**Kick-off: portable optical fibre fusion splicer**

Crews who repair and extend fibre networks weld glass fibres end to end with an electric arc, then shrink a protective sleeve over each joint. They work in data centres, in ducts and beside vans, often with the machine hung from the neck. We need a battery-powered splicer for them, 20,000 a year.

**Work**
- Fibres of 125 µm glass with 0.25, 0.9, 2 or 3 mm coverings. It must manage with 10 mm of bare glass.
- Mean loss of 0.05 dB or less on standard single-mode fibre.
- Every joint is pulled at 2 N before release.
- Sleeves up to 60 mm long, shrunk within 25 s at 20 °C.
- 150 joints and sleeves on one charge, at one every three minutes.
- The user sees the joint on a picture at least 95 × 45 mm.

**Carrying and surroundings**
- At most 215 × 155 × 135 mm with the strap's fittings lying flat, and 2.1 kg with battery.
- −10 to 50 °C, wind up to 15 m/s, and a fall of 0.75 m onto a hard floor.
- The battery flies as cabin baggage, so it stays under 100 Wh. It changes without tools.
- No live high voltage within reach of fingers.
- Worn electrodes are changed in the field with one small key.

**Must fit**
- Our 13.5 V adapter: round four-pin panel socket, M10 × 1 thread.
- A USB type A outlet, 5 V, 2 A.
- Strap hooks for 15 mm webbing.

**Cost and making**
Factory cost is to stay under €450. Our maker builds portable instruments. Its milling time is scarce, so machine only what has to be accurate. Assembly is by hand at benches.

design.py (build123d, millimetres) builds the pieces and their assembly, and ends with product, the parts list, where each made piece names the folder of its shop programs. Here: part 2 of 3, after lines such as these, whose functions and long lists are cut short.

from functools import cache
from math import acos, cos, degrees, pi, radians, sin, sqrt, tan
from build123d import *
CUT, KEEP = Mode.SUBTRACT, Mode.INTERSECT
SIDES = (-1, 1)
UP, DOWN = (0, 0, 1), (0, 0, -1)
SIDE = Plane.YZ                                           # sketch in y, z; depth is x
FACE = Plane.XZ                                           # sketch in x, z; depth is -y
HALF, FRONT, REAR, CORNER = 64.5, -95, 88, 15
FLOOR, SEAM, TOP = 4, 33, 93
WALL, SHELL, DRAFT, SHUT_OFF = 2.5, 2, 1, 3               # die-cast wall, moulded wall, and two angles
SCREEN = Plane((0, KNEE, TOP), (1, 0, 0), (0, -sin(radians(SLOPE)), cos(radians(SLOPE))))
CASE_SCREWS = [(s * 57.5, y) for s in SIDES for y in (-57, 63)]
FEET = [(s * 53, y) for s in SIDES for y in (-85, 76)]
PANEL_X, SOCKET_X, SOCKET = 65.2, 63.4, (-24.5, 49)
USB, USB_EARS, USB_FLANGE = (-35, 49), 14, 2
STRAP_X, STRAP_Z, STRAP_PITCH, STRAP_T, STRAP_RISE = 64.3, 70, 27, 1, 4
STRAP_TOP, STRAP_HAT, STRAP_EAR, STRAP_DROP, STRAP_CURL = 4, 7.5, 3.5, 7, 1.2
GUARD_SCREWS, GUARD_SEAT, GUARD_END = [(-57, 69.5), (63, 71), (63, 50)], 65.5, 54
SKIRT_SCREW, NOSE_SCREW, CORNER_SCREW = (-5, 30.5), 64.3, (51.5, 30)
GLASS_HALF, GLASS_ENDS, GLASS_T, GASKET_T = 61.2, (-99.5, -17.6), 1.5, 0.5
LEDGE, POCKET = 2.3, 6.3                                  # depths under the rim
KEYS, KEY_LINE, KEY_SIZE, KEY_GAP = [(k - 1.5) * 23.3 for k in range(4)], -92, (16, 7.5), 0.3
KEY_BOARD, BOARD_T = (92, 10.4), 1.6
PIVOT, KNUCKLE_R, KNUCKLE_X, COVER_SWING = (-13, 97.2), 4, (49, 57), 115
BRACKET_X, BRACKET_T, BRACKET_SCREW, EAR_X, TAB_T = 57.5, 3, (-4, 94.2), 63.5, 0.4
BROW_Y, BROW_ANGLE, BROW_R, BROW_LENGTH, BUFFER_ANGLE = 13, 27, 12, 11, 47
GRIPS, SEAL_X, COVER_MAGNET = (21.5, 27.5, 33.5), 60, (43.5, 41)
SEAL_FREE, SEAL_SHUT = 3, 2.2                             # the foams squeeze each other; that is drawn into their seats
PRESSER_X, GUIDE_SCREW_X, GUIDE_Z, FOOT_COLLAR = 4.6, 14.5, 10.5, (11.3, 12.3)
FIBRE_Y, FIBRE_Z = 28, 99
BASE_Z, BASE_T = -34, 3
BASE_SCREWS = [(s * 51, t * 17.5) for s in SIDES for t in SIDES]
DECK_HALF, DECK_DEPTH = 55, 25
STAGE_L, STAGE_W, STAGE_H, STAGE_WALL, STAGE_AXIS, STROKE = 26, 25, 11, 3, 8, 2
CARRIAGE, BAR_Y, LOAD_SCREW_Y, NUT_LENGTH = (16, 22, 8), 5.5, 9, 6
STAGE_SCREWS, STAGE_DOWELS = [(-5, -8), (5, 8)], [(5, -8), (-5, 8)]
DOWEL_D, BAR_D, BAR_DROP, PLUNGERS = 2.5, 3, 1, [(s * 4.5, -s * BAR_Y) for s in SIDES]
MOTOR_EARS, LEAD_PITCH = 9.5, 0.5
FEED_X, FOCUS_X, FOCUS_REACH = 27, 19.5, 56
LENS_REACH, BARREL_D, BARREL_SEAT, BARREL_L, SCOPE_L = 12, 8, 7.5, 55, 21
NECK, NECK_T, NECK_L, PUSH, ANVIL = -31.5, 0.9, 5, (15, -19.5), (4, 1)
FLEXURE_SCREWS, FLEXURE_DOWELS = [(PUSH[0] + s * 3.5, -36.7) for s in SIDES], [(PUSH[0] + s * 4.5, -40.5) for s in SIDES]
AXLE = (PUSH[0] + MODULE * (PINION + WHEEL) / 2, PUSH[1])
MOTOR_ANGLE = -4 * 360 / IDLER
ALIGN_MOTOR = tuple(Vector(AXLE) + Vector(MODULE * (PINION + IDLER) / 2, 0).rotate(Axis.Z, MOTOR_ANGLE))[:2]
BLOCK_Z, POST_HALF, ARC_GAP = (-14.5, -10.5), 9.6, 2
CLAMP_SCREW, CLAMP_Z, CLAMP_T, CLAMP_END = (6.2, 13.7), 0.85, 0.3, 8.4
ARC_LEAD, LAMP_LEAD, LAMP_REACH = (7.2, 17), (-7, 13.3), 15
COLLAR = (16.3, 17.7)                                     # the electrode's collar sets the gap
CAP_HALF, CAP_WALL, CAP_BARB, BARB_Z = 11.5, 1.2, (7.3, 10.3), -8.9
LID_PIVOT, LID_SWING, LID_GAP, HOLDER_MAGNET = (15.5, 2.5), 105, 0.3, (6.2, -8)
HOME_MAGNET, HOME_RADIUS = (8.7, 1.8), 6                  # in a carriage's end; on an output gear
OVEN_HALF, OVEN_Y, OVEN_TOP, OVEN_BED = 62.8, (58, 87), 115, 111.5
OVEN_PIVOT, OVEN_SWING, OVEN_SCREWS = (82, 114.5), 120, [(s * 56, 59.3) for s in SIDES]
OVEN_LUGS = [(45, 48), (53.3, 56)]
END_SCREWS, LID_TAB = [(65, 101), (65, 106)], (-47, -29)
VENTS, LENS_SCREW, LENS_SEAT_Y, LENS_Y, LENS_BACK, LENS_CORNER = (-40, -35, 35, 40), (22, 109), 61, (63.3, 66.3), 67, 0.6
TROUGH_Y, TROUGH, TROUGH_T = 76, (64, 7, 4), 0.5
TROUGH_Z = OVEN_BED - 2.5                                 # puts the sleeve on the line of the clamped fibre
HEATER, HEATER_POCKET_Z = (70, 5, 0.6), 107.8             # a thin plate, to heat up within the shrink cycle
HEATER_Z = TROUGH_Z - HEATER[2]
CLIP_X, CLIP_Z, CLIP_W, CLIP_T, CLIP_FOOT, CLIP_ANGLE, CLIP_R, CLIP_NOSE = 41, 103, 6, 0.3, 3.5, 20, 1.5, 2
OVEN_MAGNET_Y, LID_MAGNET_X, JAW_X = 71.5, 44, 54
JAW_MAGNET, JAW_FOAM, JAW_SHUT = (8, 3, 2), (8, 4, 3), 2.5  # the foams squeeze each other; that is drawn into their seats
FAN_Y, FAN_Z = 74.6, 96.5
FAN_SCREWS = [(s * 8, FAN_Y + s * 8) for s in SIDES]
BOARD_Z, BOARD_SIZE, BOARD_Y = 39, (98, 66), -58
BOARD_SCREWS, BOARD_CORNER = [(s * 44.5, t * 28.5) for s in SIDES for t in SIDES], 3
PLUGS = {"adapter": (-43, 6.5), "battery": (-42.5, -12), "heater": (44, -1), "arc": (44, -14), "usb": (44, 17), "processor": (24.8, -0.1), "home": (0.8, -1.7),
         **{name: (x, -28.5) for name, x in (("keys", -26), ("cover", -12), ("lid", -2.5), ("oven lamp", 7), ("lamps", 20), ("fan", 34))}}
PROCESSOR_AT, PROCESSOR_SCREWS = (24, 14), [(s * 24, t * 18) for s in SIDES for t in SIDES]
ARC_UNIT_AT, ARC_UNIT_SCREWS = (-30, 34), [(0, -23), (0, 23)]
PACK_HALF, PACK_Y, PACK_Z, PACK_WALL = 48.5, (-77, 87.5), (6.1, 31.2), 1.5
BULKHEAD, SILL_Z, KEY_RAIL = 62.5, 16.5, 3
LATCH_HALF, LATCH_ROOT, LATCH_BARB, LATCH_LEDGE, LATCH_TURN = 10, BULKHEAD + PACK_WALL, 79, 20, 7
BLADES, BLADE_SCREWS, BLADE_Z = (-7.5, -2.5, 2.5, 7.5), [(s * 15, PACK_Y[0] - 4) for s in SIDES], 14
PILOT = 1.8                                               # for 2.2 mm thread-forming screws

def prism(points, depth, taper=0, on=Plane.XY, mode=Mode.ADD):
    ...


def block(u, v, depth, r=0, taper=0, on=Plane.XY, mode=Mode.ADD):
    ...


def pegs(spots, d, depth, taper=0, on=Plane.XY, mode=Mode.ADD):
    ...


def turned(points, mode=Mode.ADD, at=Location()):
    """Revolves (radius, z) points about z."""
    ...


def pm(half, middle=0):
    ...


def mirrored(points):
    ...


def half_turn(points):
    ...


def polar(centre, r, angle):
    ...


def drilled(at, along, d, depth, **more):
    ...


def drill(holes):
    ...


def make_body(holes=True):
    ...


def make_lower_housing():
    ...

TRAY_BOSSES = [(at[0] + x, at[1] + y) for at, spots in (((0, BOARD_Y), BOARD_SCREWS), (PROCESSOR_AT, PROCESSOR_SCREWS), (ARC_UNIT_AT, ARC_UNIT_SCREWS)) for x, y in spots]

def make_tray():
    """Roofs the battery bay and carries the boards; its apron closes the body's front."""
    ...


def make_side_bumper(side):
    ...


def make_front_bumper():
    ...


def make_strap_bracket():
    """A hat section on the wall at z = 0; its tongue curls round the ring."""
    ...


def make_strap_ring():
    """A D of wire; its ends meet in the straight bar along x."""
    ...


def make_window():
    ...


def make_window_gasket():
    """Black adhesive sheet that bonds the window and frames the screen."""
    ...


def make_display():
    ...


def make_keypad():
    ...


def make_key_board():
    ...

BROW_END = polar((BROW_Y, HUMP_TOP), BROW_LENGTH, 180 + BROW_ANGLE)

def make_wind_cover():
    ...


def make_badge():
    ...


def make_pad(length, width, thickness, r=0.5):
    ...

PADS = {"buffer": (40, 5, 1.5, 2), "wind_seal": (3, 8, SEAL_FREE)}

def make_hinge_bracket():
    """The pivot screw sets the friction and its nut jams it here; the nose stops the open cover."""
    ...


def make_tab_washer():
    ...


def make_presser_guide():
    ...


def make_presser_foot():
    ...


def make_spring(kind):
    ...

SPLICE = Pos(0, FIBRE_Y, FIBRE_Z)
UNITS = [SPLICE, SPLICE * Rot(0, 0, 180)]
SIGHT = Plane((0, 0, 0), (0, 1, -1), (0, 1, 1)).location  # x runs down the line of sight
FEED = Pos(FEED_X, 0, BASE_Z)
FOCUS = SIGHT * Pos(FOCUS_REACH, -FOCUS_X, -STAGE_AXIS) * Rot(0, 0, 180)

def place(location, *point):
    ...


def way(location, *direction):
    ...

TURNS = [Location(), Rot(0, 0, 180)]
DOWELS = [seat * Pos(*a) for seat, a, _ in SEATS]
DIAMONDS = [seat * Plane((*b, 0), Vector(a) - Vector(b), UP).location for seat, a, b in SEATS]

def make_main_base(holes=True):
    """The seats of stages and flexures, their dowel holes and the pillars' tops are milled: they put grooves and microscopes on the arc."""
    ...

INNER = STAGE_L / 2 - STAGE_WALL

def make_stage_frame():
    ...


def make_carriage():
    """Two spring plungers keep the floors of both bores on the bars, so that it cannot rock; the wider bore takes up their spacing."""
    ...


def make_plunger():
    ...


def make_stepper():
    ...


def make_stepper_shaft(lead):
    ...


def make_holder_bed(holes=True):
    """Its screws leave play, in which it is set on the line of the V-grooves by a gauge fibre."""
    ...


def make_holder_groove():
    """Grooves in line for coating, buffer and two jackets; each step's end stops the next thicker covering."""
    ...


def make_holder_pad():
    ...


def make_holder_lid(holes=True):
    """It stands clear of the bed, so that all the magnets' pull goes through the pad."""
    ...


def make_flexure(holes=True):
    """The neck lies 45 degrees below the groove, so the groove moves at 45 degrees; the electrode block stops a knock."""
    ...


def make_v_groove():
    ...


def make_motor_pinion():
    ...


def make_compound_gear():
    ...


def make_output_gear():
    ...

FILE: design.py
def make_gear_axle():
    with BuildPart() as axle:
        turned([(0, -9), (2.5, -9), (2.5, -7), (1.5, -7), (1.5, 0), (1, 0), (1, 3.8), (0, 3.8)])
        with BuildSketch(Plane.XY.offset(-9)):
            RegularPolygon(1, 6, major_radius=False)
        extrude(amount=1.4, mode=CUT)
    return axle.part


SCREW_DOME, SCREW_TIP, SCREW_THREAD, SCREW_COLLAR, SCREW_LENGTH = (1.2, 0.08), 0.4, 4, (5.15, 6.5), 10.5


def make_alignment_screw():
    """Domed tip at z = 0; the collar limits its rise, and the gear's seat is knurled."""
    with BuildPart() as screw:
        with BuildSketch(FACE):
            with BuildLine():
                TangentArc((0, 0), (SCREW_DOME[0], -SCREW_DOME[1]), tangent=(1, 0))
                Polyline((SCREW_DOME[0], -SCREW_DOME[1]), (1.5, -SCREW_TIP), (1.5, -SCREW_THREAD), (1.2, -SCREW_THREAD), (1.2, -SCREW_COLLAR[0]), (2.25, -SCREW_COLLAR[0]), (2.25, -SCREW_COLLAR[1]),
                         (1.25, -SCREW_COLLAR[1]), (1.25, 0.3 - SCREW_LENGTH), (1.05, -SCREW_LENGTH), (0, -SCREW_LENGTH), (0, 0))
            make_face()
        revolve(axis=Axis.Z)
    return screw.part


NUT_SEAT, NUT_FLANGE, NUT_DEPTH = 5.03, (6, 0.5), 4


def make_alignment_nut():
    with BuildPart() as nut:
        turned([(1.5, -NUT_DEPTH), (NUT_SEAT / 2 - 0.3, -NUT_DEPTH), (NUT_SEAT / 2, 0.5 - NUT_DEPTH), (NUT_SEAT / 2, 0), (NUT_FLANGE[0] / 2, 0), (NUT_FLANGE[0] / 2, NUT_FLANGE[1]), (1.5, NUT_FLANGE[1])])
    return nut.part


SCOPE_SECTION = [(-6, -6, 3), (6, -6, 3), (6, 7, 1), (-FOCUS_X - 11.5, 7, 0.5), (-FOCUS_X - 11.5, 4, 0.5), (-6, 4, 0.5)]
SCOPE_HOLES = [
    drilled((SCOPE_L / 2, 0, 0), (-1, 0, 0), 7.3, SCOPE_L + 3, ream=BARREL_SEAT + 0.03),
    drilled((0, 0, 7), DOWN, 1.6, 5.5, tap=2, tap_depth=4.3, pitch=0.4),
    *[drilled((0, -FOCUS_X + s * LOAD_SCREW_Y, 7), DOWN, 2.2, 4.5) for s in SIDES],
    *[drilled((x, y - FOCUS_X, 7), DOWN, 3.5, 4.5) for x, y in PLUNGERS],
]


def make_microscope_holder():
    """Before its screws are tightened it is swung in their play, until the arc is in the middle of the picture."""
    with BuildPart() as holder:
        prism(SCOPE_SECTION, pm(SCOPE_L / 2), on=SIDE)
        drill(SCOPE_HOLES)
    return holder.part


BARREL_BORE, LENS_SEAT, BARREL_SHOULDER = 5, (6, 6), FOCUS_REACH - SCOPE_L / 2 - LENS_REACH


def make_microscope_barrel():
    r, seat = BARREL_D / 2, LENS_SEAT[0] / 2
    with BuildPart() as barrel:
        turned([(seat, 0), (r - 0.4, 0), (r, -0.4), (r, -BARREL_SHOULDER), (BARREL_SEAT / 2, -BARREL_SHOULDER), (BARREL_SEAT / 2, -BARREL_L),
                (BARREL_BORE / 2, -BARREL_L), (BARREL_BORE / 2, -LENS_SEAT[1]), (seat, -LENS_SEAT[1])])
    return barrel.part


def make_objective():
    with BuildPart() as lens:
        pegs([(0, 0)], LENS_SEAT[0] - 0.06, (0, -LENS_SEAT[1]))
    return lens.part


def make_camera():
    """It is centred on the fibre's image, then bonded to the barrel's end."""
    with BuildPart() as camera:
        block(pm(5), pm(5), (0, -3.5), 1)
        pegs([(0, 0)], BARREL_BORE - 1, (0, 3))
    return camera.part


def sight_tunnel(mode):
    low, high = BLOCK_Z
    with BuildPart() as tunnel:
        block(pm(4.8), pm(25), (low, -3), taper=SHUT_OFF)
        prism(mirrored([(21, low), (17, high), (16.8, -3)]), pm(6), on=SIDE, mode=KEEP)
    add(tunnel.part, mode=mode)


LAMP = polar((0, 0), LAMP_REACH, 45)                      # y and z, on the opposite microscope's line of sight
LAMP_LEDGE = polar(LAMP, 1.5, -45)
LEAD_WAIST = (LAMP_LEDGE[1] + BLOCK_Z[0]) / 2             # where the two pins that core a tower meet


def make_electrode_block():
    """Each lamp stands on a tower, and its leads go down inside: 14 mm of surface and 8 of air part them from the arc's voltage."""
    low, high = BLOCK_Z
    with BuildPart() as post:
        block(pm(POST_HALF), (9, 19), (high, CLAMP_Z), 0.8, DRAFT)
        block((-POST_HALF, -4.2), (9, 15.8), (high, 11.5), 0.8, DRAFT)
        prism([polar(LAMP, 3, 135), LAMP_LEDGE, (20, LAMP_LEDGE[1]), (20, 13)], (-POST_HALF, 0), on=SIDE, mode=CUT)
        block((CLAMP_END + 0.1, POST_HALF - 0.3), pm(2.2, CLAMP_SCREW[1]), (CLAMP_Z, CLAMP_Z + 1))  # keeps the clamp from turning
        block(pm(2), (COLLAR[0] - 0.05, COLLAR[1] + 0.05), (1, -1.9), mode=CUT)
        prism(mirrored([(1.02, -1, 1), (1.05, 1)]), pm(20), on=FACE, mode=CUT)
        pegs([CLAMP_SCREW], 3, (CLAMP_Z, CLAMP_Z - 3.2), mode=CUT)
    with BuildPart() as bridge:
        prism(half_turn([(-14, -23, 1), (32, -23, 2), (32, -15, 2), (14, -15, 1)]), BLOCK_Z, DRAFT)
        add([turn * post.part for turn in TURNS])
        pegs(half_turn([PUSH]), 3.4, (low, low - 2), 5)
        block(pm(11), pm(8.8), (high, low), 1, DRAFT, mode=CUT)
        sight_tunnel(CUT)
        pegs(half_turn([ARC_LEAD]), 2, (1, low), 0.6, mode=CUT)
        for end in (LAMP_LEDGE[1], low):
            pegs(half_turn([LAMP_LEAD]), 2.2, (end, LEAD_WAIST), 0.6, mode=CUT)
        pegs(half_turn([AXLE]), 2.2, (high, low), 0.6, mode=CUT)
    return bridge.part


def make_electrode():
    with BuildPart() as electrode:
        turned([(0, ARC_GAP / 2), (1, ARC_GAP / 2 + 3.5), (1, COLLAR[0]), (1.8, COLLAR[0]), (1.8, COLLAR[1]), (1, COLLAR[1]), (1, 19), (0, 19)])
    return electrode.part


CLAMP_OUTLINE = [(-2, -2.3, 1), (CLAMP_END, -2.3, 0.5), (CLAMP_END, 2.3, 0.5), (5.4, 2.3), (5.4, 4.6, 1), (3, 4.6, 1), (3, 2.3), (-2, 2.3, 1)]


def make_electrode_clamp():
    """A contact leaf with a solder tag, sprung 0.15 over the electrode; three turns of its screw free the electrode."""
    with BuildPart() as clamp:
        prism(CLAMP_OUTLINE, (0, CLAMP_T))
        pegs([(CLAMP_SCREW[0], 0)], 2.2, (0, 1), mode=CUT)
    return clamp.part


def cap_form(i, mode=Mode.ADD):
    with BuildPart() as form:
        prism([(6.5 - i, BLOCK_Z[1]), (7.9 - i, 14.5 - i), (13 - 0.4 * i, 14.5 - i), (19.9 - i, 7.6 - 0.4 * i), (21.2 - i, BLOCK_Z[1])], pm(15), on=SIDE)
        block(pm(CAP_HALF - i), (0, 30), (BLOCK_Z[1], 15), taper=0.6, mode=KEEP)
        mouth, foot = form.faces().sort_by(Axis.Y)[0], form.faces().sort_by(Axis.Z)[0]
        fillet(form.edges() - mouth.edges() - foot.edges(), 1.5 * CAP_WALL - i)
    add(form.part, mode=mode)


def make_electrode_cap():
    """Its barbs are ramped both ways and stand at the free corners of its sides, so it pulls straight off."""
    with BuildPart() as cap:
        cap_form(0)
        prism(mirrored([(CAP_HALF, BLOCK_Z[1]), (CAP_HALF + 0.5, BARB_Z), (CAP_HALF + 0.5, BARB_Z + 0.3), (CAP_HALF - 0.1, BARB_Z + 1.2)]), [-y for y in CAP_BARB], on=FACE)
        cap_form(CAP_WALL, CUT)
    return cap.part


def make_deck_plate():
    with BuildPart() as deck:
        block(pm(DECK_HALF), pm(DECK_DEPTH), (0, SHELL), 3)
        block(pm(CAP_HALF + 0.1), pm(21.6), (0, SHELL), 1.5 * CAP_WALL, mode=CUT)
        for s in SIDES:
            block(pm(STROKE + 3.5, s * FEED_X), pm(12.6), (0, SHELL), 2, mode=CUT)
        pegs(BASE_SCREWS, 3.4, (0, SHELL), mode=CUT)
        pegs([(-COVER_MAGNET[0], COVER_MAGNET[1] - FIBRE_Y)], 6.1, (0, SHELL), mode=CUT)
    return deck.part


# ---------------------------------------------------------------- oven

@cache
def oven_form(i):
    front, rear = OVEN_Y
    with BuildPart() as form:
        prism([(front + i, TOP), (front + 3.4 + 0.8 * i, OVEN_TOP - i, 2.3 - i), (68.5 - i, OVEN_TOP - i, i / 2), (68.6 - i, OVEN_BED - i, 0.4), (rear, OVEN_BED - i), (rear, TOP)], pm(HALF), on=SIDE)
        prism(mirrored([(OVEN_HALF - i, 50), (OVEN_HALF - i, rear - i, 12 - i)]), (TOP, 120), DRAFT, mode=KEEP)
    return form.part


def oven_openings(mode):
    """Vents, the lamp's slot and the well for the trough."""
    for x in VENTS:
        block(pm(1.5, x), (55, 66), (OVEN_TOP, 104), taper=SHUT_OFF, mode=mode)
    block(pm(20.1), (LENS_Y[0] - 0.1, LENS_Y[1] + 0.1), (OVEN_TOP, OVEN_TOP - SHELL), mode=mode)
    block(pm(TROUGH[0] / 2 + 0.5), pm(TROUGH[1] / 2 + 0.35, TROUGH_Y), (OVEN_BED, TROUGH_Z), taper=SHUT_OFF, mode=mode)


def oven_notches(mode):
    """Room for the body's cheeks, and the fan's inlet."""
    for s in SIDES:
        prism([(56, TOP), (71.5, 100.4), (74.3, 100.4), (74.6, TOP)], (s * 60, s * 66), on=SIDE, mode=mode)
    block(pm(8.7), (83, 92), (TOP, FAN_Z), taper=SHUT_OFF, mode=mode)


def jaw_hollows(side, rise, mode):
    """The seats of foam and magnet and the way for a 3 mm cord: rise is 1 in a clamp, -1 in the bed."""
    for (length, width, _), y, depth in ((JAW_FOAM, TROUGH_Y, JAW_SHUT), (JAW_MAGNET, OVEN_MAGNET_Y, JAW_MAGNET[2])):
        block(pm(length / 2 + 0.05, side * JAW_X), pm(width / 2 + 0.05, y), (OVEN_BED, OVEN_BED + rise * depth), mode=mode)
    block((side * 47.5, side * HALF), pm(1.8, TROUGH_Y), (OVEN_BED, OVEN_BED + rise * 1.7), taper=SHUT_OFF, mode=mode)


def lens_screw_holes(mode):
    spots = [(s * LENS_SCREW[0], LENS_SCREW[1]) for s in SIDES]
    pegs(spots, 4.6, (-55, -LENS_SEAT_Y), on=FACE, mode=mode)
    pegs(spots, 2.4, (-55, -LENS_Y[0]), on=FACE, mode=mode)


END_SEATS = [(s, (s * (OVEN_HALF - (z - TOP) * tan(radians(DRAFT))), y, z)) for s in SIDES for y, z in END_SCREWS]
OVEN_HOLES = [*[drilled((s * OVEN_LUGS[1][1], *OVEN_PIVOT), (-s, 0, 0), 2.05, 13) for s in SIDES], *[drilled(seat, (-s, 0, 0), PILOT, 5) for s, seat in END_SEATS]]

def make_oven_housing(holes=True):
    y, z = OVEN_PIVOT
    stop = y + 2.5 / sin(radians(OVEN_SWING))
    with BuildPart() as inside:
        add(oven_form(SHELL))
        fillet([e for e in inside.edges() if abs(e.center().Z - OVEN_BED + SHELL) < 0.01 and e.center().Y > 68], SHELL / 2)
        prism([(64, 105), (LENS_BACK + 0.3, 105), (LENS_BACK + 0.15, OVEN_TOP - SHELL, LENS_CORNER), (64, OVEN_TOP - SHELL)], pm(25.5), on=SIDE)  # room for the lens
        pegs(OVEN_SCREWS, 10.4, (OVEN_TOP, TOP), 0.5, mode=CUT)
        for s in SIDES:
            block((s * 56, s * HALF), (OVEN_Y[0], END_SCREWS[0][0] + 2.2), (OVEN_TOP, END_SCREWS[0][1] - 2.2), taper=DRAFT, mode=CUT)
            block((s * 46.4, s * HALF), (68.8, 79.6), (OVEN_BED, OVEN_BED - JAW_SHUT - 1.5), taper=DRAFT, mode=CUT)
            block((s * 33, s * 37), pm(4.3, TROUGH_Y), (OVEN_BED, HEATER_POCKET_Z), taper=DRAFT, mode=CUT)
            pegs([(s * CLIP_X, TROUGH_Y)], 5, (OVEN_BED, CLIP_Z), DRAFT, mode=CUT)
        block(pm(HEATER[0] / 2 + 0.4), pm(HEATER[1] / 2 + 0.2, TROUGH_Y), (HEATER_POCKET_Z, OVEN_BED - SHELL))  # heater and trough grow freely in this pocket
        pegs([(s * CLIP_X, TROUGH_Y) for s in SIDES], PILOT, (CLIP_Z, CLIP_Z + 6.7))
    with BuildPart() as oven:
        add(oven_form(0))
        pegs(OVEN_SCREWS, 8, (TOP, TOP + WALL), 2)
        add(inside.part, mode=CUT)
        for s in SIDES:
            jaw_hollows(s, -1, CUT)
            for x0, x1 in OVEN_LUGS:
                prism([(y - 2.6, OVEN_BED), (y - 2.4, z + 2.4, 2), (y + 2.3, z + 2.4, 2), (y + 2.4, OVEN_BED)], (s * x0, s * x1), on=SIDE)
        lens_screw_holes(CUT)
        prism([(stop - 0.1, OVEN_BED), (stop, z), (stop + 1.4, z), (stop + 1.6, OVEN_BED)], pm(52), on=SIDE)
        fillet(oven.edges().sort_by_distance((0, stop, OVEN_BED))[0], 0.3)
        pegs(OVEN_SCREWS, 6.9, (OVEN_TOP, TOP + WALL), DRAFT, mode=CUT)
        pegs(OVEN_SCREWS, 3.4, (TOP, TOP + WALL), mode=CUT)
        oven_openings(CUT)
        oven_notches(CUT)
        block(pm(48), pm(1.5, TROUGH_Y), (OVEN_BED, OVEN_BED - 0.8), taper=15, mode=CUT)
        pegs([(LID_MAGNET_X, OVEN_MAGNET_Y)], 3.1, (OVEN_BED, OVEN_BED - 1), mode=CUT)
        drill(OVEN_HOLES * holes)
    return oven.part


def oven_leaf(front_top, x):
    """The side view that the oven's lid and end clamps share."""
    y, z = OVEN_PIVOT
    prism([(69, OVEN_BED), (y - 3, OVEN_BED), (y, z - 2.5), (y, z + 2.5), (y - 3.5, z + 2.5), (y - 4.2, front_top + 0.4), (69.07, front_top, 1)], x, on=SIDE)
    pegs([OVEN_PIVOT], 5, x, on=SIDE)


def jacket_notch(mode):
    block(pm(50), pm(1.8, TROUGH_Y), (OVEN_BED, 113.9), taper=SHUT_OFF, mode=mode)


TAB_UNDERSIDE = [(69, OVEN_BED), (68.9, OVEN_TOP + 0.2), (66, OVEN_TOP + 0.2), (61.5, OVEN_TOP + 1.5)]


def make_oven_lid():
    with BuildPart() as lid:
        oven_leaf(115.5, pm(47.8))
        prism(TAB_UNDERSIDE + [(61.6, OVEN_TOP + 3, 0.6), (66.2, OVEN_TOP + 1.7, 5), (69.5, OVEN_TOP + 1.7, 2), (72, OVEN_TOP + 0.4), (72, OVEN_BED)], LID_TAB, on=SIDE)  # a fingertip lifts it here
        for s in SIDES:
            block((s * (OVEN_LUGS[0][0] - 0.3), s * 50), (79, 90), (110, 120), mode=CUT)
            pegs([OVEN_PIVOT], 2.1, (s * 45, s * 39.5), on=SIDE, mode=CUT)
        block(pm(38.3), (71, 81.5), (OVEN_BED, 114), 1, 3, mode=CUT)
        jacket_notch(CUT)
        pegs([(s * LID_MAGNET_X, OVEN_MAGNET_Y) for s in SIDES], 3.1, (OVEN_BED, OVEN_BED + 1), mode=CUT)
    return lid.part


@cache
def make_oven_clamp(side):
    with BuildPart() as clamp:
        oven_leaf(116, (48.3, 60.5))
        prism([(48.3, 60), (60.5, 60), (60.5, 79, 2.5), (OVEN_LUGS[1][0] - 0.3, 79), (OVEN_LUGS[1][0] - 0.3, 86), (48.3, 86)], (110, 120), mode=KEEP)
        pegs([OVEN_PIVOT], 2.1, (48, 61), on=SIDE, mode=CUT)
        jaw_hollows(1, 1, CUT)
    return clamp.part if side > 0 else clamp.part.mirror(Plane.YZ)


def make_oven_lens():
    with BuildPart() as lens:
        block(pm(20), LENS_Y, (OVEN_TOP - SHELL, OVEN_TOP))
        prism([(62.05, 106.5), (LENS_BACK, 106.5), (LENS_BACK, OVEN_TOP - SHELL, LENS_CORNER), (63.02, OVEN_TOP - SHELL)], pm(25), on=SIDE)
        block(pm(25), (106.5, 120), (-LENS_BACK, -60), taper=DRAFT, on=FACE, mode=KEEP)
        pegs([(s * LENS_SCREW[0], LENS_SCREW[1]) for s in SIDES], PILOT, (-60, -70), on=FACE, mode=CUT)
    return lens.part


TONGUE = (HEATER[0], TROUGH[1] - 2.4)


def make_heater_trough():
    """Its floor runs out in two tongues, which bear under the oven's bed."""
    length, half, height, t = TROUGH[0], TROUGH[1] / 2, TROUGH[2], TROUGH_T
    with BuildPart() as trough:
        prism(mirrored([(half, 0, 2 * t), (half, height), (half - t, height), (half - t, t, t)]), pm(length / 2), on=SIDE)
        block(pm(TONGUE[0] / 2), pm(TONGUE[1] / 2), (0, t))
    return trough.part


CLIP_RISE = HEATER_Z - CLIP_Z + (CLIP_R + CLIP_T) * (1 / cos(radians(CLIP_ANGLE)) - 1)  # to the corner that its crest rounds off


def make_heater_clip():
    """A leaf spring, 6 degrees steeper when free, that presses the heater on the trough with 3 N; its screw is at the origin."""
    t, a = CLIP_T, radians(CLIP_ANGLE)
    crest = (-CLIP_FOOT - CLIP_RISE / tan(a), CLIP_RISE)
    nose = polar(crest, CLIP_NOSE, 180 + CLIP_ANGLE)
    with BuildPart() as clip:
        prism([(CLIP_W / 2, 0), (-CLIP_FOOT, 0, CLIP_R), (*crest, CLIP_R + t), nose, polar(nose, t, CLIP_ANGLE - 90),
               (crest[0], crest[1] - t / cos(a), CLIP_R), (-CLIP_FOOT - t * tan(a / 2), -t, CLIP_R + t), (CLIP_W / 2, -t)], pm(CLIP_W / 2), on=FACE)
        pegs([(0, 0)], 2.4, (0, -t), mode=CUT)
    return clip.part


def make_fan():
    with BuildPart() as fan:
        block(pm(10), pm(10, FAN_Y), (0, 6), 1.5)
        pegs(FAN_SCREWS, 2.2, (0, 6), mode=CUT)
        pegs([(0, FAN_Y)], 18, (0, 6), mode=CUT)
        block(pm(9.5), pm(0.8, FAN_Y), (5, 6))
        pegs([(0, FAN_Y)], 10, (0.5, 6))
    return fan.part


# ---------------------------------------------------------------- power and boards

def battery_notches(mode):
    """For the contacts, and for the fingers that press the latch and pull on the sill."""
    block(pm(13.1), pm(4, PACK_Y[0]), (PACK_Z[1], BLADE_Z), taper=SHUT_OFF, mode=mode)
    block(pm(32), pm(4, PACK_Y[1]), (PACK_Z[1], SILL_Z), taper=SHUT_OFF, mode=mode)


def make_battery_case():
    """A bulkhead shuts the cells off from the latch's well, which drains through its floor."""
    with BuildPart() as tub:
        block(pm(PACK_HALF), PACK_Y, PACK_Z[::-1], 3, 0.5)
        fillet(tub.edges().group_by(Axis.Z)[0], 1.5 * PACK_WALL)
        with BuildPart(mode=CUT) as rooms:
            for room in ((PACK_Y[0] + PACK_WALL, BULKHEAD), (LATCH_ROOT - 0.3, PACK_Y[1] - PACK_WALL)):
                block(pm(PACK_HALF - PACK_WALL), room, (PACK_Z[1], PACK_Z[0] + PACK_WALL), 1.5, 0.5)
            fillet(rooms.edges().group_by(Axis.Z)[0], PACK_WALL / 2)
        battery_notches(CUT)
        pegs([(s * 40, PACK_Y[1] - 6) for s in SIDES], 3, (PACK_Z[0], SILL_Z), mode=CUT)
    return tub.part


LEG_BACK = [(LATCH_BARB + 2, PACK_Z[1]), (LATCH_BARB + 2.4, LATCH_LEDGE + PACK_WALL)]
LATCH_END, LATCH_LIP = PACK_Y[1] - 0.3, LATCH_LEDGE + 3


def make_battery_lid():
    """Its tongue is the latch: the barb catches in the tray until about 7 N presses the sunk ledge. The rail keeps a turned pack out of the bay."""
    low, high = PACK_Z[1], PACK_Z[1] + PACK_WALL
    with BuildPart() as lid:
        block(pm(PACK_HALF), PACK_Y, (low, high), 3)
        block((PACK_HALF - 3, PACK_HALF + KEY_RAIL), (PACK_Y[0], PACK_Y[1] - 3), (low, high), 2)
        block(pm(LATCH_HALF + 1.5), (LEG_BACK[0][0], PACK_Y[1]), (low, high), mode=CUT)
        for s in SIDES:
            block((s * LATCH_HALF, s * (LATCH_HALF + 1.5)), (LATCH_ROOT, PACK_Y[1]), (low, high), mode=CUT)
            block((s * 13.5, s * 44), pm(0.6, PACK_Y[0] + PACK_WALL + 0.75), (low, low - 2))
        block(pm(44), pm(0.6, BULKHEAD - 0.75), (low, low - 2))
        prism([(LATCH_BARB - 5, high), (LATCH_BARB - 1, high + 1.5), (LATCH_BARB, high + 1.5), (LATCH_BARB, high)], pm(LATCH_HALF - 2), on=SIDE)
        with BuildPart():
            prism([(LATCH_BARB + 0.5, low), *LEG_BACK, (LATCH_END - 1.7, LEG_BACK[1][1]), (LATCH_END - 1.2, LATCH_LIP), (LATCH_END, LATCH_LIP),
                   (LATCH_END, LATCH_LEDGE), (LATCH_BARB + 0.9, LATCH_LEDGE)], pm(LATCH_HALF), on=SIDE)
            block(pm(LATCH_HALF), (LATCH_ROOT, 100), (low, SILL_Z), taper=SHUT_OFF, mode=KEEP)
    return lid.part


def make_cell_pack():
    with BuildPart() as pack:
        block(pm(46.4), (PACK_Y[0] + 4, BULKHEAD - 0.5), (PACK_Z[0] + PACK_WALL, 27), 3)
        fillet(pack.edges().group_by(Axis.Z)[0], 2)
        prism(mirrored([(12.1, BLADE_Z), (13, PACK_Z[1])]), (-PACK_Y[0], -PACK_Y[0] - 5), on=FACE)
        for x in BLADES:
            block(pm(0.4, x), (PACK_Y[0], PACK_Y[0] + 7), (BLADE_Z + 2.5, BLADE_Z + 9.5), mode=CUT)
    return pack.part


def make_battery_connector():
    with BuildPart() as plug:
        block(pm(11), (PACK_Y[0] - 7, PACK_Y[0] - 0.3), (BLADE_Z, BLADE_Z + 11))
        block(pm(18), pm(3, BLADE_SCREWS[0][1]), (BLADE_Z, BLADE_Z + BOARD_T), 1)
        pegs(BLADE_SCREWS, 2.4, (BLADE_Z, BLADE_Z + 2), mode=CUT)
        for x in BLADES:
            prism([(x - 0.35, PACK_Y[0] - 1), (x + 0.35, PACK_Y[0] - 1), (x + 0.35, PACK_Y[0] + 5), (x, PACK_Y[0] + 6), (x - 0.35, PACK_Y[0] + 5)], (BLADE_Z + 3.5, BLADE_Z + 8.5))
    return plug.part


def make_main_board():
    with BuildPart() as board:
        block(pm(BOARD_SIZE[0] / 2), pm(BOARD_SIZE[1] / 2), (0, BOARD_T), BOARD_CORNER)
        pegs(BOARD_SCREWS, 2.7, (0, BOARD_T), mode=CUT)
    return board.part


def make_module(screws, plate, housing):
    """A bought electronic unit on a plate with screw holes."""
    with BuildPart() as unit:
        block(pm(plate[0] / 2), pm(plate[1] / 2), (0, BOARD_T), 2)
        block(pm(housing[0] / 2), pm(housing[1] / 2), (BOARD_T, housing[2]), 1)
        pegs(screws, 2.5, (0, BOARD_T), mode=CUT)
    return unit.part


def make_charging_socket():
    with BuildPart() as socket:
        turned([(0, -12), (5, -12), (5, 0), (6, 0), (6, 1), (4.3, 1), (4.3, -5), (3.7, -5), (3.7, 0.5), (0, 0.5)])
        pegs([(s * 1.6, t * 1.6) for s in SIDES for t in SIDES], 1.4, (0.5, -5), mode=CUT)
    return socket.part


def make_usb_socket():
    with BuildPart() as socket:                           # USB type A
        block(pm(7.3), pm(3.8), (0, -15), 0.8)
        block(pm(USB_EARS + 4), pm(5.5), (0, USB_FLANGE), 4)
        pegs([(s * USB_EARS, 0) for s in SIDES], 3.4, (0, USB_FLANGE), mode=CUT)
        block(pm(6.25), pm(2.56), (USB_FLANGE, -7), mode=CUT)
        block(pm(5.5), (0.2, 2), (USB_FLANGE - 0.7, -7))
    return socket.part


# ---------------------------------------------------------------- standard parts

HEADS = {2: (3.8, 2, 1.5), 3: (5.5, 3, 2.5)}              # ISO 4762: across, high, key


@cache
def make_screw(d, length, kind="cap"):
    across, high, key = {"cap": HEADS.get(d), "button": (5.7, 1.65, 2), "tapping": (4.2, 1.8, 1.6), "set": (d, 0, 0.9)}[kind]
    with BuildPart() as screw:
        head = [(across / 2, 0), (across / 2, high, 0.2)] if kind == "cap" else [(across / 2, 0), (across / 2, 0.3), (across / 3.2, high, high)]
        tip = [(0.2, -length), (d / 2, 1.8 - length)] if kind == "tapping" else [(0.38 * d, -length), (d / 2, 0.12 * d - length)]
        turned([(0, -length), *tip, (d / 2, 0), *head * bool(high), (0, high)])
        with BuildSketch(Plane.XY.offset(high)):
            RegularPolygon(key / 2, 6, major_radius=False)
        extrude(amount=-0.55 * high or -1.2, mode=CUT)
    return screw.part


@cache
def make_round(d, length, bore=0):
    """Dowels, magnets and washers."""
    with BuildPart() as piece:
        turned([(bore / 2, 0), (d / 2, 0), (d / 2, length), (bore / 2, length)])
    return piece.part


def make_diamond_pin():
    """It is relieved toward its round partner, along x, and so takes up 0.07 either way in their spacing."""
    with BuildPart() as pin:
        pegs([(0, 0)], DOWEL_D, (0, BASE_T))
        prism(half_turn([(0.9, 0), (0, 1.55)]), (0, BASE_T), mode=KEEP)
        pegs([(0, 0)], DOWEL_D, (0, -BASE_T))
    return pin.part


def make_oven_pin():
    with BuildPart() as pin:                              # knurled over its last 2.5 mm
        turned([(0, 0), (1, 0), (1, 13.5), (1.06, 13.8), (1.06, 16), (0, 16)])
    return pin.part


def make_lock_nut():
    with BuildPart() as nut:
        with BuildSketch():
            RegularPolygon(2.75, 6, major_radius=False)
        extrude(amount=2.4)
        pegs([(0, 0)], 5.2, (2.4, 4), 12)
        pegs([(0, 0)], 3, (0, 4), mode=CUT)
    return nut.part


def make_foot():
    with BuildPart() as foot:
        turned([(0, 0), (9, 0), (7.6, -FLOOR), (0, -FLOOR)])
    return foot.part


def facing(point, direction):
    """Puts a piece's origin at the point, with its z along the direction."""
    return Plane(point, z_dir=direction).location


STAGES = [unit * stage for stage in (FEED, FOCUS) for unit in UNITS]
STAGE_MOTOR = Plane((STAGE_L / 2, 0, STAGE_AXIS), (0, 1, 0), (1, 0, 0)).location
STAGE_SPRING = Pos(-INNER, 0, STAGE_AXIS) * Rot(0, 90, 0)
SCOPES = [unit * SIGHT for unit in UNITS]
EYES = [scope * Pos(LENS_REACH, 0, 0) * Rot(0, -90, 0) for scope in SCOPES]
HOLDERS = [SPLICE * Pos(s * FEED_X, 0, 0) for s in (1, -1)]
STRAPS = [Plane((s * STRAP_X, 0, STRAP_Z), (0, s, 0), (s, 0, 0)).location for s in SIDES]
RING_AT = Pos(0, -STRAP_DROP, STRAP_RISE - STRAP_CURL)
GEAR_Z = BASE_Z - BASE_T - 6.9
PUSH_Z = NECK - 1.5
HOMES = [*[stage * Plane((-STAGE_L / 2, HOME_MAGNET[0] + 0.5, STAGE_H - 1.6), (0, 1, 0), (-1, 0, 0)).location for stage in STAGES],
         *[unit * Pos(PUSH[0] - HOME_RADIUS, PUSH[1], BASE_Z - BASE_T - 1.5) for unit in UNITS]]
COVER_HALL, LID_HALL = (*COVER_MAGNET, TOP - SHELL - 1.5), (-LID_MAGNET_X, OVEN_MAGNET_Y, OVEN_BED - SHELL - 1.5)

if __name__ == "__main__":
    def on_screen(along, depth):
        return SCREEN.location * Pos(0, along, -depth)

    m2, m3 = ({n: make_screw(d, n) for n in lengths} for d, lengths in ((2, (4, 6, 8, 10, 25)), (3, (6, 8, 12))))
    button, tapping = make_screw(3, 6, "button"), make_screw(2.2, 6.5, "tapping")
    stepper, plunger, hall = make_stepper(), make_plunger(), make_pad(4, 3, 1.5)
    align_motors = [unit * Pos(*ALIGN_MOTOR, BASE_Z) for unit in UNITS]
    assembly = Compound(children=[
        Location() * make_body(),  # Body-1
        Location() * make_lower_housing(),  # Lower housing-1
        Location() * make_tray(),  # Tray-1
        *[Pos(x, y, SEAM - WALL) * Rot(180, 0, 0) * m3[12] for x, y in CASE_SCREWS],  # Case screw
        *[Pos(x, y, FLOOR) * make_foot() for x, y in FEET],  # Foot
        Location() * make_front_bumper(),  # Front bumper-1
        Location() * make_side_bumper(-1),  # Left bumper-1
        Location() * make_side_bumper(1),  # Right bumper-1
        *[facing((s * GUARD_SEAT, y, z), (s, 0, 0)) * button for s in SIDES for y, z in GUARD_SCREWS[1:]],  # Post screw
        *[facing((s * GUARD_SEAT, *GUARD_SCREWS[0]), (s, 0, 0)) * button for s in SIDES],  # Bumper screw
        facing((0, FRONT - 1, NOSE_SCREW), (0, -1, 0)) * button,  # Bumper screw-3
        *[facing((s * (GUARD_SEAT + 0.3), *SKIRT_SCREW), (s, 0, 0)) * tapping for s in SIDES],  # Skirt screw
        *[facing((s * CORNER_SCREW[0], FRONT - 1, CORNER_SCREW[1]), (0, -1, 0)) * tapping for s in SIDES],  # Skirt screw
        *[strap * make_strap_bracket() for strap in STRAPS],  # Strap bracket
        *[strap * RING_AT * make_strap_ring() for strap in STRAPS],  # Strap ring
        *[strap * Pos(s * STRAP_PITCH / 2, 0, STRAP_T) * button for strap in STRAPS for s in SIDES],  # Strap screw
        Plane((-SOCKET_X, *SOCKET), (0, 1, 0), (-1, 0, 0)) * make_charging_socket(),  # Charging socket-1
        Plane((SOCKET_X, *USB), (0, 1, 0), (1, 0, 0)) * make_usb_socket(),  # USB socket-1
        *[facing((SOCKET_X + USB_FLANGE, USB[0] + s * USB_EARS, USB[1]), (1, 0, 0)) * button for s in SIDES],  # Socket screw
        on_screen(0, POCKET) * make_display(),  # Display-1
        on_screen(KEY_LINE, POCKET) * make_key_board(),  # Key board-1
        on_screen(KEY_LINE, POCKET - BOARD_T) * make_keypad(),  # Keypad-1
        on_screen(0, LEDGE) * make_window_gasket(),  # Window gasket-1
        on_screen(0, LEDGE - GASKET_T) * make_window(),  # Window-1
        Location() * make_wind_cover(),  # Wind cover-1
        Location() * make_badge(),  # Badge-1
        Pos(0, *polar(BROW_END, 4, 180 + BUFFER_ANGLE)) * Rot(BUFFER_ANGLE, 0, 0) * make_pad(*PADS["buffer"]),  # Buffer strip-1
        *[Pos(s * SEAL_X, FIBRE_Y, z) * make_pad(*PADS["wind_seal"]) for z in (FIBRE_Z - SEAL_FREE, FIBRE_Z) for s in SIDES],  # Wind seal

        *[Pos(s * COVER_MAGNET[0], COVER_MAGNET[1], z) * make_round(6, 2) for s, z in ((1, TOP + 0.3), (-1, TOP + 0.3), (-1, TOP - SHELL))],  # Magnet
        *[SIDE.offset(x) * make_hinge_bracket() for x in (-BRACKET_X - BRACKET_T, BRACKET_X)],  # Hinge bracket
        *[Plane((s * EAR_X, *BRACKET_SCREW), (0, s, 0), (s, 0, 0)).location * Rot(0, 0, -10 * s) * make_tab_washer() for s in SIDES],  # Tab washer
        *[facing((s * (EAR_X + TAB_T), *BRACKET_SCREW), (s, 0, 0)) * m3[6] for s in SIDES],  # Bracket screw
        *[facing((s * KNUCKLE_X[0], *PIVOT), (-s, 0, 0)) * make_screw(3, 16, "button") for s in SIDES],  # Pivot screw
        *[facing((s * KNUCKLE_X[1], *PIVOT), (s, 0, 0)) * make_round(7, 0.5, 3.2) for s in SIDES],  # Wave washer
        *[facing((s * (BRACKET_X + BRACKET_T), *PIVOT), (s, 0, 0)) * make_lock_nut() for s in SIDES],  # Lock nut
        SPLICE * make_presser_guide(),  # Presser guide-1
        *[unit * Pos(GUIDE_SCREW_X, 0, GUIDE_Z - SHELL) * Rot(180, 0, 0) * tapping for unit in UNITS],  # Guide screw
        *[unit * Pos(PRESSER_X, 0, 0) * make_presser_foot() for unit in UNITS],  # Presser foot
        *[unit * Pos(PRESSER_X, 0, FOOT_COLLAR[1]) * make_spring("presser") for unit in UNITS],  # Presser spring
        SPLICE * make_main_base(),  # Main base-1
        *[SPLICE * Pos(x, y, BASE_Z - BASE_T) * Rot(180, 0, 0) * m3[8] for x, y in BASE_SCREWS],  # Base screw
        *[SPLICE * dowel * Pos(0, 0, -BASE_T) * make_round(DOWEL_D, 2 * BASE_T) for dowel in DOWELS],  # Dowel
        *[SPLICE * dowel * make_diamond_pin() for dowel in DIAMONDS],  # Diamond pin
        *[stage * make_stage_frame() for stage in STAGES],  # Stage frame
        *[stage * Pos(x, y, -BASE_T) * Rot(180, 0, 0) * m2[6] for stage in STAGES for x, y in STAGE_SCREWS],  # Stage screw
        *[stage * Pos(-STAGE_L / 2, s * BAR_Y, STAGE_AXIS - BAR_DROP) * Rot(0, 90, 0) * make_round(BAR_D, STAGE_L) for stage in STAGES for s in SIDES],  # Guide bar
        *[stage * Pos(0, 0, STAGE_AXIS) * make_carriage() for stage in STAGES],  # Carriage
        *[stage * Pos(x, y, STAGE_AXIS - BAR_DROP + BAR_D / 2) * plunger for stage in STAGES for x, y in PLUNGERS],  # Plunger
        *[stage * STAGE_SPRING * make_spring("stage") for stage in STAGES],  # Stage spring
        *[stage * STAGE_MOTOR * stepper for stage in STAGES],  # Stage motor
        *[stage * STAGE_MOTOR * make_stepper_shaft(True) for stage in STAGES],  # Lead screw
        *[motor * stepper for motor in align_motors],  # Alignment motor
        *[motor * Rot(0, 0, MOTOR_ANGLE) * make_stepper_shaft(False) for motor in align_motors],  # Alignment motor shaft
        *[motor * Pos(s * MOTOR_EARS, 0, 1) * m2[4] for motor in [stage * STAGE_MOTOR for stage in STAGES] + align_motors for s in SIDES],  # Motor screw
        *[motor * Pos(0, 0, -7) * Rot(0, 0, MOTOR_ANGLE) * make_motor_pinion() for motor in align_motors],  # Motor pinion
        *[unit * Pos(*AXLE, GEAR_Z) * make_compound_gear() for unit in UNITS],  # Compound gear
        *[unit * Pos(*AXLE, BASE_Z - BASE_T) * make_gear_axle() for unit in UNITS],  # Gear axle
        *[unit * Pos(*PUSH, PUSH_Z - SCREW_LENGTH) * make_output_gear() for unit in UNITS],  # Output gear
        *[unit * Pos(*PUSH, PUSH_Z) * make_alignment_screw() for unit in UNITS],  # Alignment screw
        *[unit * Pos(*PUSH, BASE_Z) * make_alignment_nut() for unit in UNITS],  # Alignment nut
        *[stage * Pos(0.2 - CARRIAGE[0] / 2, HOME_MAGNET[0], STAGE_AXIS + HOME_MAGNET[1]) * Rot(0, 90, 0) * make_round(3, 1) for stage in STAGES],  # Home magnet
        *[unit * Pos(PUSH[0] - HOME_RADIUS, PUSH[1], PUSH_Z - SCREW_LENGTH + 1.2) * make_round(3, 1) for unit in UNITS],  # Home magnet
        *[home * hall for home in HOMES],  # Home switch
        *[unit * make_flexure() for unit in UNITS],  # Flexure
        *[unit * Pos(*PUSH, PUSH_Z) * make_round(*ANVIL) for unit in UNITS],  # Anvil
        *[unit * Pos(x, y, NECK + 1.5) * m2[8] for unit in UNITS for x, y in FLEXURE_SCREWS],  # Flexure screw
        *[unit * Pos(*PUSH, NECK + 1.5) * make_spring("flexure") for unit in UNITS],  # Flexure spring
        *[unit * make_v_groove() for unit in UNITS],  # V-groove
        *[scope * Pos(FOCUS_REACH, 0, 0) * make_microscope_holder() for scope in SCOPES],  # Microscope holder
        *[scope * Pos(FOCUS_REACH, -FOCUS_X + s * LOAD_SCREW_Y, 7) * m2[8] for scope in SCOPES for s in SIDES],  # Microscope screw
        *[scope * Pos(FOCUS_REACH, 0, BARREL_SEAT / 2 + 3) * make_screw(2, 3, "set") for scope in SCOPES],  # Set screw
        *[eye * make_microscope_barrel() for eye in EYES],  # Microscope barrel
        *[eye * make_objective() for eye in EYES],  # Objective
        *[eye * Pos(0, 0, -BARREL_L) * make_camera() for eye in EYES],  # Camera
        SPLICE * make_electrode_block(),  # Electrode block-1
        *[unit * Pos(*AXLE, BLOCK_Z[1]) * m2[8] for unit in UNITS],  # Block screw
        *[unit * Rot(-90, 0, 0) * make_electrode() for unit in UNITS],  # Electrode
        *[unit * Pos(*CLAMP_SCREW, CLAMP_Z) * make_round(3, -3, 2) for unit in UNITS],  # Electrode insert
        *[unit * Pos(0, CLAMP_SCREW[1], CLAMP_Z) * make_electrode_clamp() for unit in UNITS],  # Electrode clamp
        *[unit * Pos(*CLAMP_SCREW, CLAMP_Z + CLAMP_T) * make_screw(2, 3) for unit in UNITS],  # Electrode screw
        *[unit * make_electrode_cap() for unit in UNITS],  # Electrode cap
        *[unit * Pos(-3.7, *LAMP) * Rot(-45, 0, 0) * make_pad(11, 3, 1.2) for unit in UNITS],  # Backlight LED
        Pos(0, FIBRE_Y, TOP - SHELL) * make_deck_plate(),  # Deck plate-1
        *[Pos(x, FIBRE_Y + y, TOP) * m3[6] for x, y in BASE_SCREWS],  # Deck screw
        Pos(*COVER_HALL) * hall,  # Hall switch-1
        *[holder * make_holder_bed() for holder in HOLDERS],  # Holder bed
        *[holder * Pos(0, s * LOAD_SCREW_Y, -2.2) * m2[25] for holder in HOLDERS for s in SIDES],  # Holder screw
        *[holder * make_holder_lid() for holder in HOLDERS],  # Holder lid
        *[unit * Pos(FEED_X, 0, 0) * make_holder_groove() for unit in UNITS],  # Holder groove
        *[unit * Pos(FEED_X, 0, 0) * make_holder_pad() for unit in UNITS],  # Holder pad
        *[holder * Pos(-9, *LID_PIVOT) * Rot(0, 90, 0) * make_round(2, 18) for holder in HOLDERS],  # Holder pin
        *[holder * Pos(*HOLDER_MAGNET, z) * make_round(6, 2) for holder in HOLDERS for z in (-2, LID_GAP)],  # Holder magnet
        Location() * make_oven_housing(),  # Oven housing-1
        *[Pos(x, y, TOP + WALL) * m3[8] for x, y in OVEN_SCREWS],  # Oven screw
        Location() * make_oven_lid(),  # Oven lid-1
        Location() * make_oven_clamp(-1),  # Left oven clamp-1
        Location() * make_oven_clamp(1),  # Right oven clamp-1
        *[facing((s * 40, *OVEN_PIVOT), (s, 0, 0)) * make_oven_pin() for s in SIDES],  # Oven pin
        *[Pos(s * JAW_X, TROUGH_Y, z) * make_pad(*JAW_FOAM) for z in (OVEN_BED, OVEN_BED - JAW_FOAM[2]) for s in SIDES],  # Oven pad
        *[Pos(s * JAW_X, OVEN_MAGNET_Y, z) * make_pad(*JAW_MAGNET, 0.2) for z in (OVEN_BED, OVEN_BED - JAW_MAGNET[2]) for s in SIDES],  # Clamp magnet
        *[Pos(s * LID_MAGNET_X, OVEN_MAGNET_Y, z) * make_round(3, 1) for s, z in ((-1, OVEN_BED), (1, OVEN_BED), (1, OVEN_BED - 1))],  # Oven magnet
        *[facing(seat, (s, 0, 0)) * make_screw(2.2, 4.5, "tapping") for s, seat in END_SEATS],  # End screw
        Pos(*LID_HALL) * hall,  # Hall switch-2
        Location() * make_oven_lens(),  # Oven lens-1
        *[facing((s * LENS_SCREW[0], LENS_SEAT_Y, LENS_SCREW[1]), (0, -1, 0)) * tapping for s in SIDES],  # Lens screw
        Pos(0, sum(LENS_Y) / 2 + 0.2, LENS_SCREW[1] - 4) * make_pad(24, 3, 1.5),  # Oven lamp-1
        Pos(0, TROUGH_Y, TROUGH_Z) * make_heater_trough(),  # Heater trough-1
        Pos(0, TROUGH_Y, HEATER_Z) * make_pad(*HEATER),  # Heater-1
        *[Pos(0, TROUGH_Y, CLIP_Z) * turn * Pos(CLIP_X, 0, 0) * make_heater_clip() for turn in TURNS],  # Heater clip
        *[Pos(s * CLIP_X, TROUGH_Y, CLIP_Z - CLIP_T) * Rot(180, 0, 0) * tapping for s in (1, -1)],  # Clip screw
        Pos(0, 0, FAN_Z) * make_fan(),  # Fan-1
        *[Pos(x, y, FAN_Z + 6) * m2[10] for x, y in FAN_SCREWS],  # Fan screw
        Pos(0, BOARD_Y, BOARD_Z) * make_main_board(),  # Main board-1
        Pos(*PROCESSOR_AT, BOARD_Z) * make_module(PROCESSOR_SCREWS, (54, 42), (40, 30, 7)),  # Processor module-1
        Pos(*ARC_UNIT_AT, BOARD_Z) * make_module(ARC_UNIT_SCREWS, (24, 52), (24, 39, 12)),  # Arc module-1
        *[Pos(x, y, BOARD_Z + BOARD_T) * tapping for x, y in TRAY_BOSSES],  # Board screw
        Location() * make_battery_connector(),  # Battery connector-1
        *[Pos(x, y, BLADE_Z + BOARD_T) * tapping for x, y in BLADE_SCREWS],  # Connector screw
        Location() * make_battery_case(),  # Battery case-1
        Location() * make_cell_pack(),  # Cell pack-1
        Location() * make_battery_lid(),  # Battery lid-1
    ])

    LEFT, RIGHT, AHEAD, BEHIND = (-1, 0, 0), (1, 0, 0), (0, -1, 0), (0, 1, 0)
    NORMAL, GOLD, DARK = tuple(SCREEN.z_dir), "#d9ae7e paint", "#303134 plastic"
    STAGE_NAMES = ("right feed", "left feed", "rear focus", "front focus")
    MOTOR = "geared stepper motor 10 mm 5 V 0.8 W 1:100"

    def made(name, material, finish, **more):
        return {name: {"folder": name.lower().replace(" ", "_"), "material": material, "finish": finish, **more}}

    def bought(name, what, finish, material, grams=None, **more):
        return {name: {"bought": what, "finish": finish, "material": material, **({"grams": grams} if grams else {}), **more}}

    def thread(d, pitch, z0, z1, male=True):
        return {"male": male, "d": d, "pitch": pitch, "from": (0, 0, z0), "to": (0, 0, z1)}

    def dowelled(position, seat, spots):
        """Close positions for dowel holes, measured from a seat and the first pair in it."""
        return {"datums": [seat, *spots[:2]], "features": [{"at": spot, "size": "H7", "position": position} for spot in spots]}

    def copies(name, *numbers):
        return [f"{name}-{n}" for n in numbers]

    def put(what, source=UP, travel=30, **more):
        return {"put": [what] if isinstance(what, str) else what, "from": source, "travel": travel, **more}

    def group(name, *steps):
        return {"group": name, "steps": list(steps)}

    def hinge(name, on, at, axis, **more):
        return {"name": name, "type": "hinge", "on": on, "moves": name, "at": at, "axis": axis, **more}

    def slide(name, on, at, axis, span, **more):
        return {**hinge(name, on, at, axis, range=span, **more), "type": "slide"}

    def lead(d, colour, *points, start="frame", sheath="rubber"):
        steps = [tuple((Vector(b) - Vector(a)).normalized()) for a, b in zip(points[:1] + points[:-1], points[1:] + points[-1:])]
        return {"d": d, "finish": f"{colour} {sheath}", "through": [[start if p is points[0] else "frame", p, step] for p, step in zip(points, steps)]}

    def twin(d, *points, **more):
        return [lead(d, colour, *[tuple(v + s * d / 3 for v in p) for p in points], **more) for s, colour in zip(SIDES, ("red", "black"))]

    def plug(at, height=53):
        """Down into a plug of the main board."""
        x, y = PLUGS.get(at, at)
        return (x, BOARD_Y + y, height), (x, BOARD_Y + y, BOARD_Z + BOARD_T)

    def along_wall(side, z):
        return (side * 49, 66, z), (side * 49, 20, z), (side * 47, -20, z)

    def by_post(unit, spot, top):
        """Down through an electrode's post."""
        return [place(unit, *spot, z) for z in (top, top - 3, BLOCK_Z[0] + 2, BLOCK_Z[0] - 2)]

    def pair(k):
        return 2 * k - 1, 2 * k

    def stage_steps(k, stage):
        along, back, up = way(stage, *RIGHT), way(stage, *LEFT), way(stage, *UP)
        return [group(f"slide {k}", put(f"Carriage-{k}"), put([f"Stage spring-{k}", f"Home magnet-{k}"], back)),
                group(f"stage {k}", put(f"Stage frame-{k}"), put(f"@slide {k}", up), put(copies("Guide bar", *pair(k)), back), put(copies("Plunger", *pair(k)), up), put(f"Home switch-{k}", back),
                      put([f"Stage motor-{k}", f"Lead screw-{k}"], along), put(copies("Motor screw", *pair(k)), along))]

    def unit_steps(k):
        sight, back = way(SCOPES[k - 1], *RIGHT), way(SCOPES[k - 1], *UP)
        return [group(f"wheel {k}", put(f"Output gear-{k}"), put(f"Home magnet-{k + 4}")), put(f"Home switch-{k + 4}", DOWN),
                put(f"Alignment nut-{k}"), put([f"Alignment motor-{k}", f"Alignment motor shaft-{k}"]), put(copies("Motor screw", *pair(k + 4))),
                put(f"Motor pinion-{k}", DOWN), put(f"Compound gear-{k}", DOWN), put(f"Gear axle-{k}", DOWN), put(f"Alignment screw-{k}", DOWN), put(f"@wheel {k}", DOWN),
                group(f"arm {k}", put(f"Flexure-{k}"), put(f"Anvil-{k}", DOWN)), put(f"@arm {k}", UP, 40), put(copies("Flexure screw", *pair(k))), put(f"Flexure spring-{k}"),
                put(f"@stage {k}", UP, 40), put(copies("Stage screw", *pair(k)), DOWN), put(f"@stage {k + 2}", back, 40), put(copies("Stage screw", *pair(k + 2)), way(SCOPES[k - 1], *DOWN), 10),
                group(f"microscope {k}", put(f"Microscope holder-{k}"), put(f"Microscope barrel-{k}", way(SCOPES[k - 1], *LEFT)), put(f"Set screw-{k}", back),
                      put(f"Objective-{k}", way(SCOPES[k - 1], *LEFT)), put(f"Camera-{k}", sight)),
                put(f"@microscope {k}", back, 40), put(copies("Microscope screw", *pair(k)), back)]

    TWO, FOUR = (1, 2), (1, 2, 3, 4)
    OUTWARD = {1: LEFT, 2: RIGHT}
    LEAVES = {"left oven clamp": ["Left oven clamp-1", "Clamp magnet-1", "Oven pad-1"], "oven lid": ["Oven lid-1", "Oven magnet-1", "Oven magnet-2"], "right oven clamp": ["Right oven clamp-1", "Clamp magnet-2", "Oven pad-2"]}
    IN_BED = ["Oven magnet-3", *copies("Clamp magnet", 3, 4), *copies("Oven pad", 3, 4)]

    product = {
        "name": "Optical fibre fusion splicer",
        "yearly": 20000,
        "pieces": {
            **made("Body", "aluminium A380", GOLD),
            **made("Lower housing", "PC-ABS V0", DARK),
            **made("Tray", "PC-ABS V0", DARK),
            **made("Front bumper", "TPU", DARK),
            **made("Left bumper", "TPU", DARK),
            **made("Right bumper", "TPU", DARK),
            **made("Strap bracket", "stainless steel 304", "stainless steel"),
            **made("Strap ring", "stainless spring steel 301", "stainless steel"),
            **made("Window", "acrylic", "#26272a clear plastic"),
            **made("Window gasket", "PET", "black plastic"),
            **made("Keypad", "silicone", "#3a3b3f rubber"),
            **made("Key board", "FR4", "green"),
            **made("Wind cover", "PC-ABS V0", GOLD),
            **made("Badge", "aluminium 5052-H32", "aluminium"),
            **made("Buffer strip", "rubber EPDM", "black rubber"),
            **made("Wind seal", "foam", "black rubber"),
            **made("Hinge bracket", "stainless steel 304", "stainless steel"),
            **made("Presser guide", "PC-ABS V0", DARK),
            **made("Presser foot", "PPS-GF40", "black plastic"),
            **made("Presser spring", "stainless steel 304", "stainless steel"),
            **made("Main base", "aluminium A380", "aluminium"),
            **made("Stage frame", "aluminium 6063-T6", "black anodised aluminium"),
            **made("Carriage", "brass C360", "brass"),
            **made("Stage spring", "spring steel", "steel"),
            **made("Motor pinion", "PA6", "#e8dfc0 plastic"),
            **made("Compound gear", "acetal (POM)", "white plastic"),
            **made("Output gear", "PA6", "#e8dfc0 plastic"),
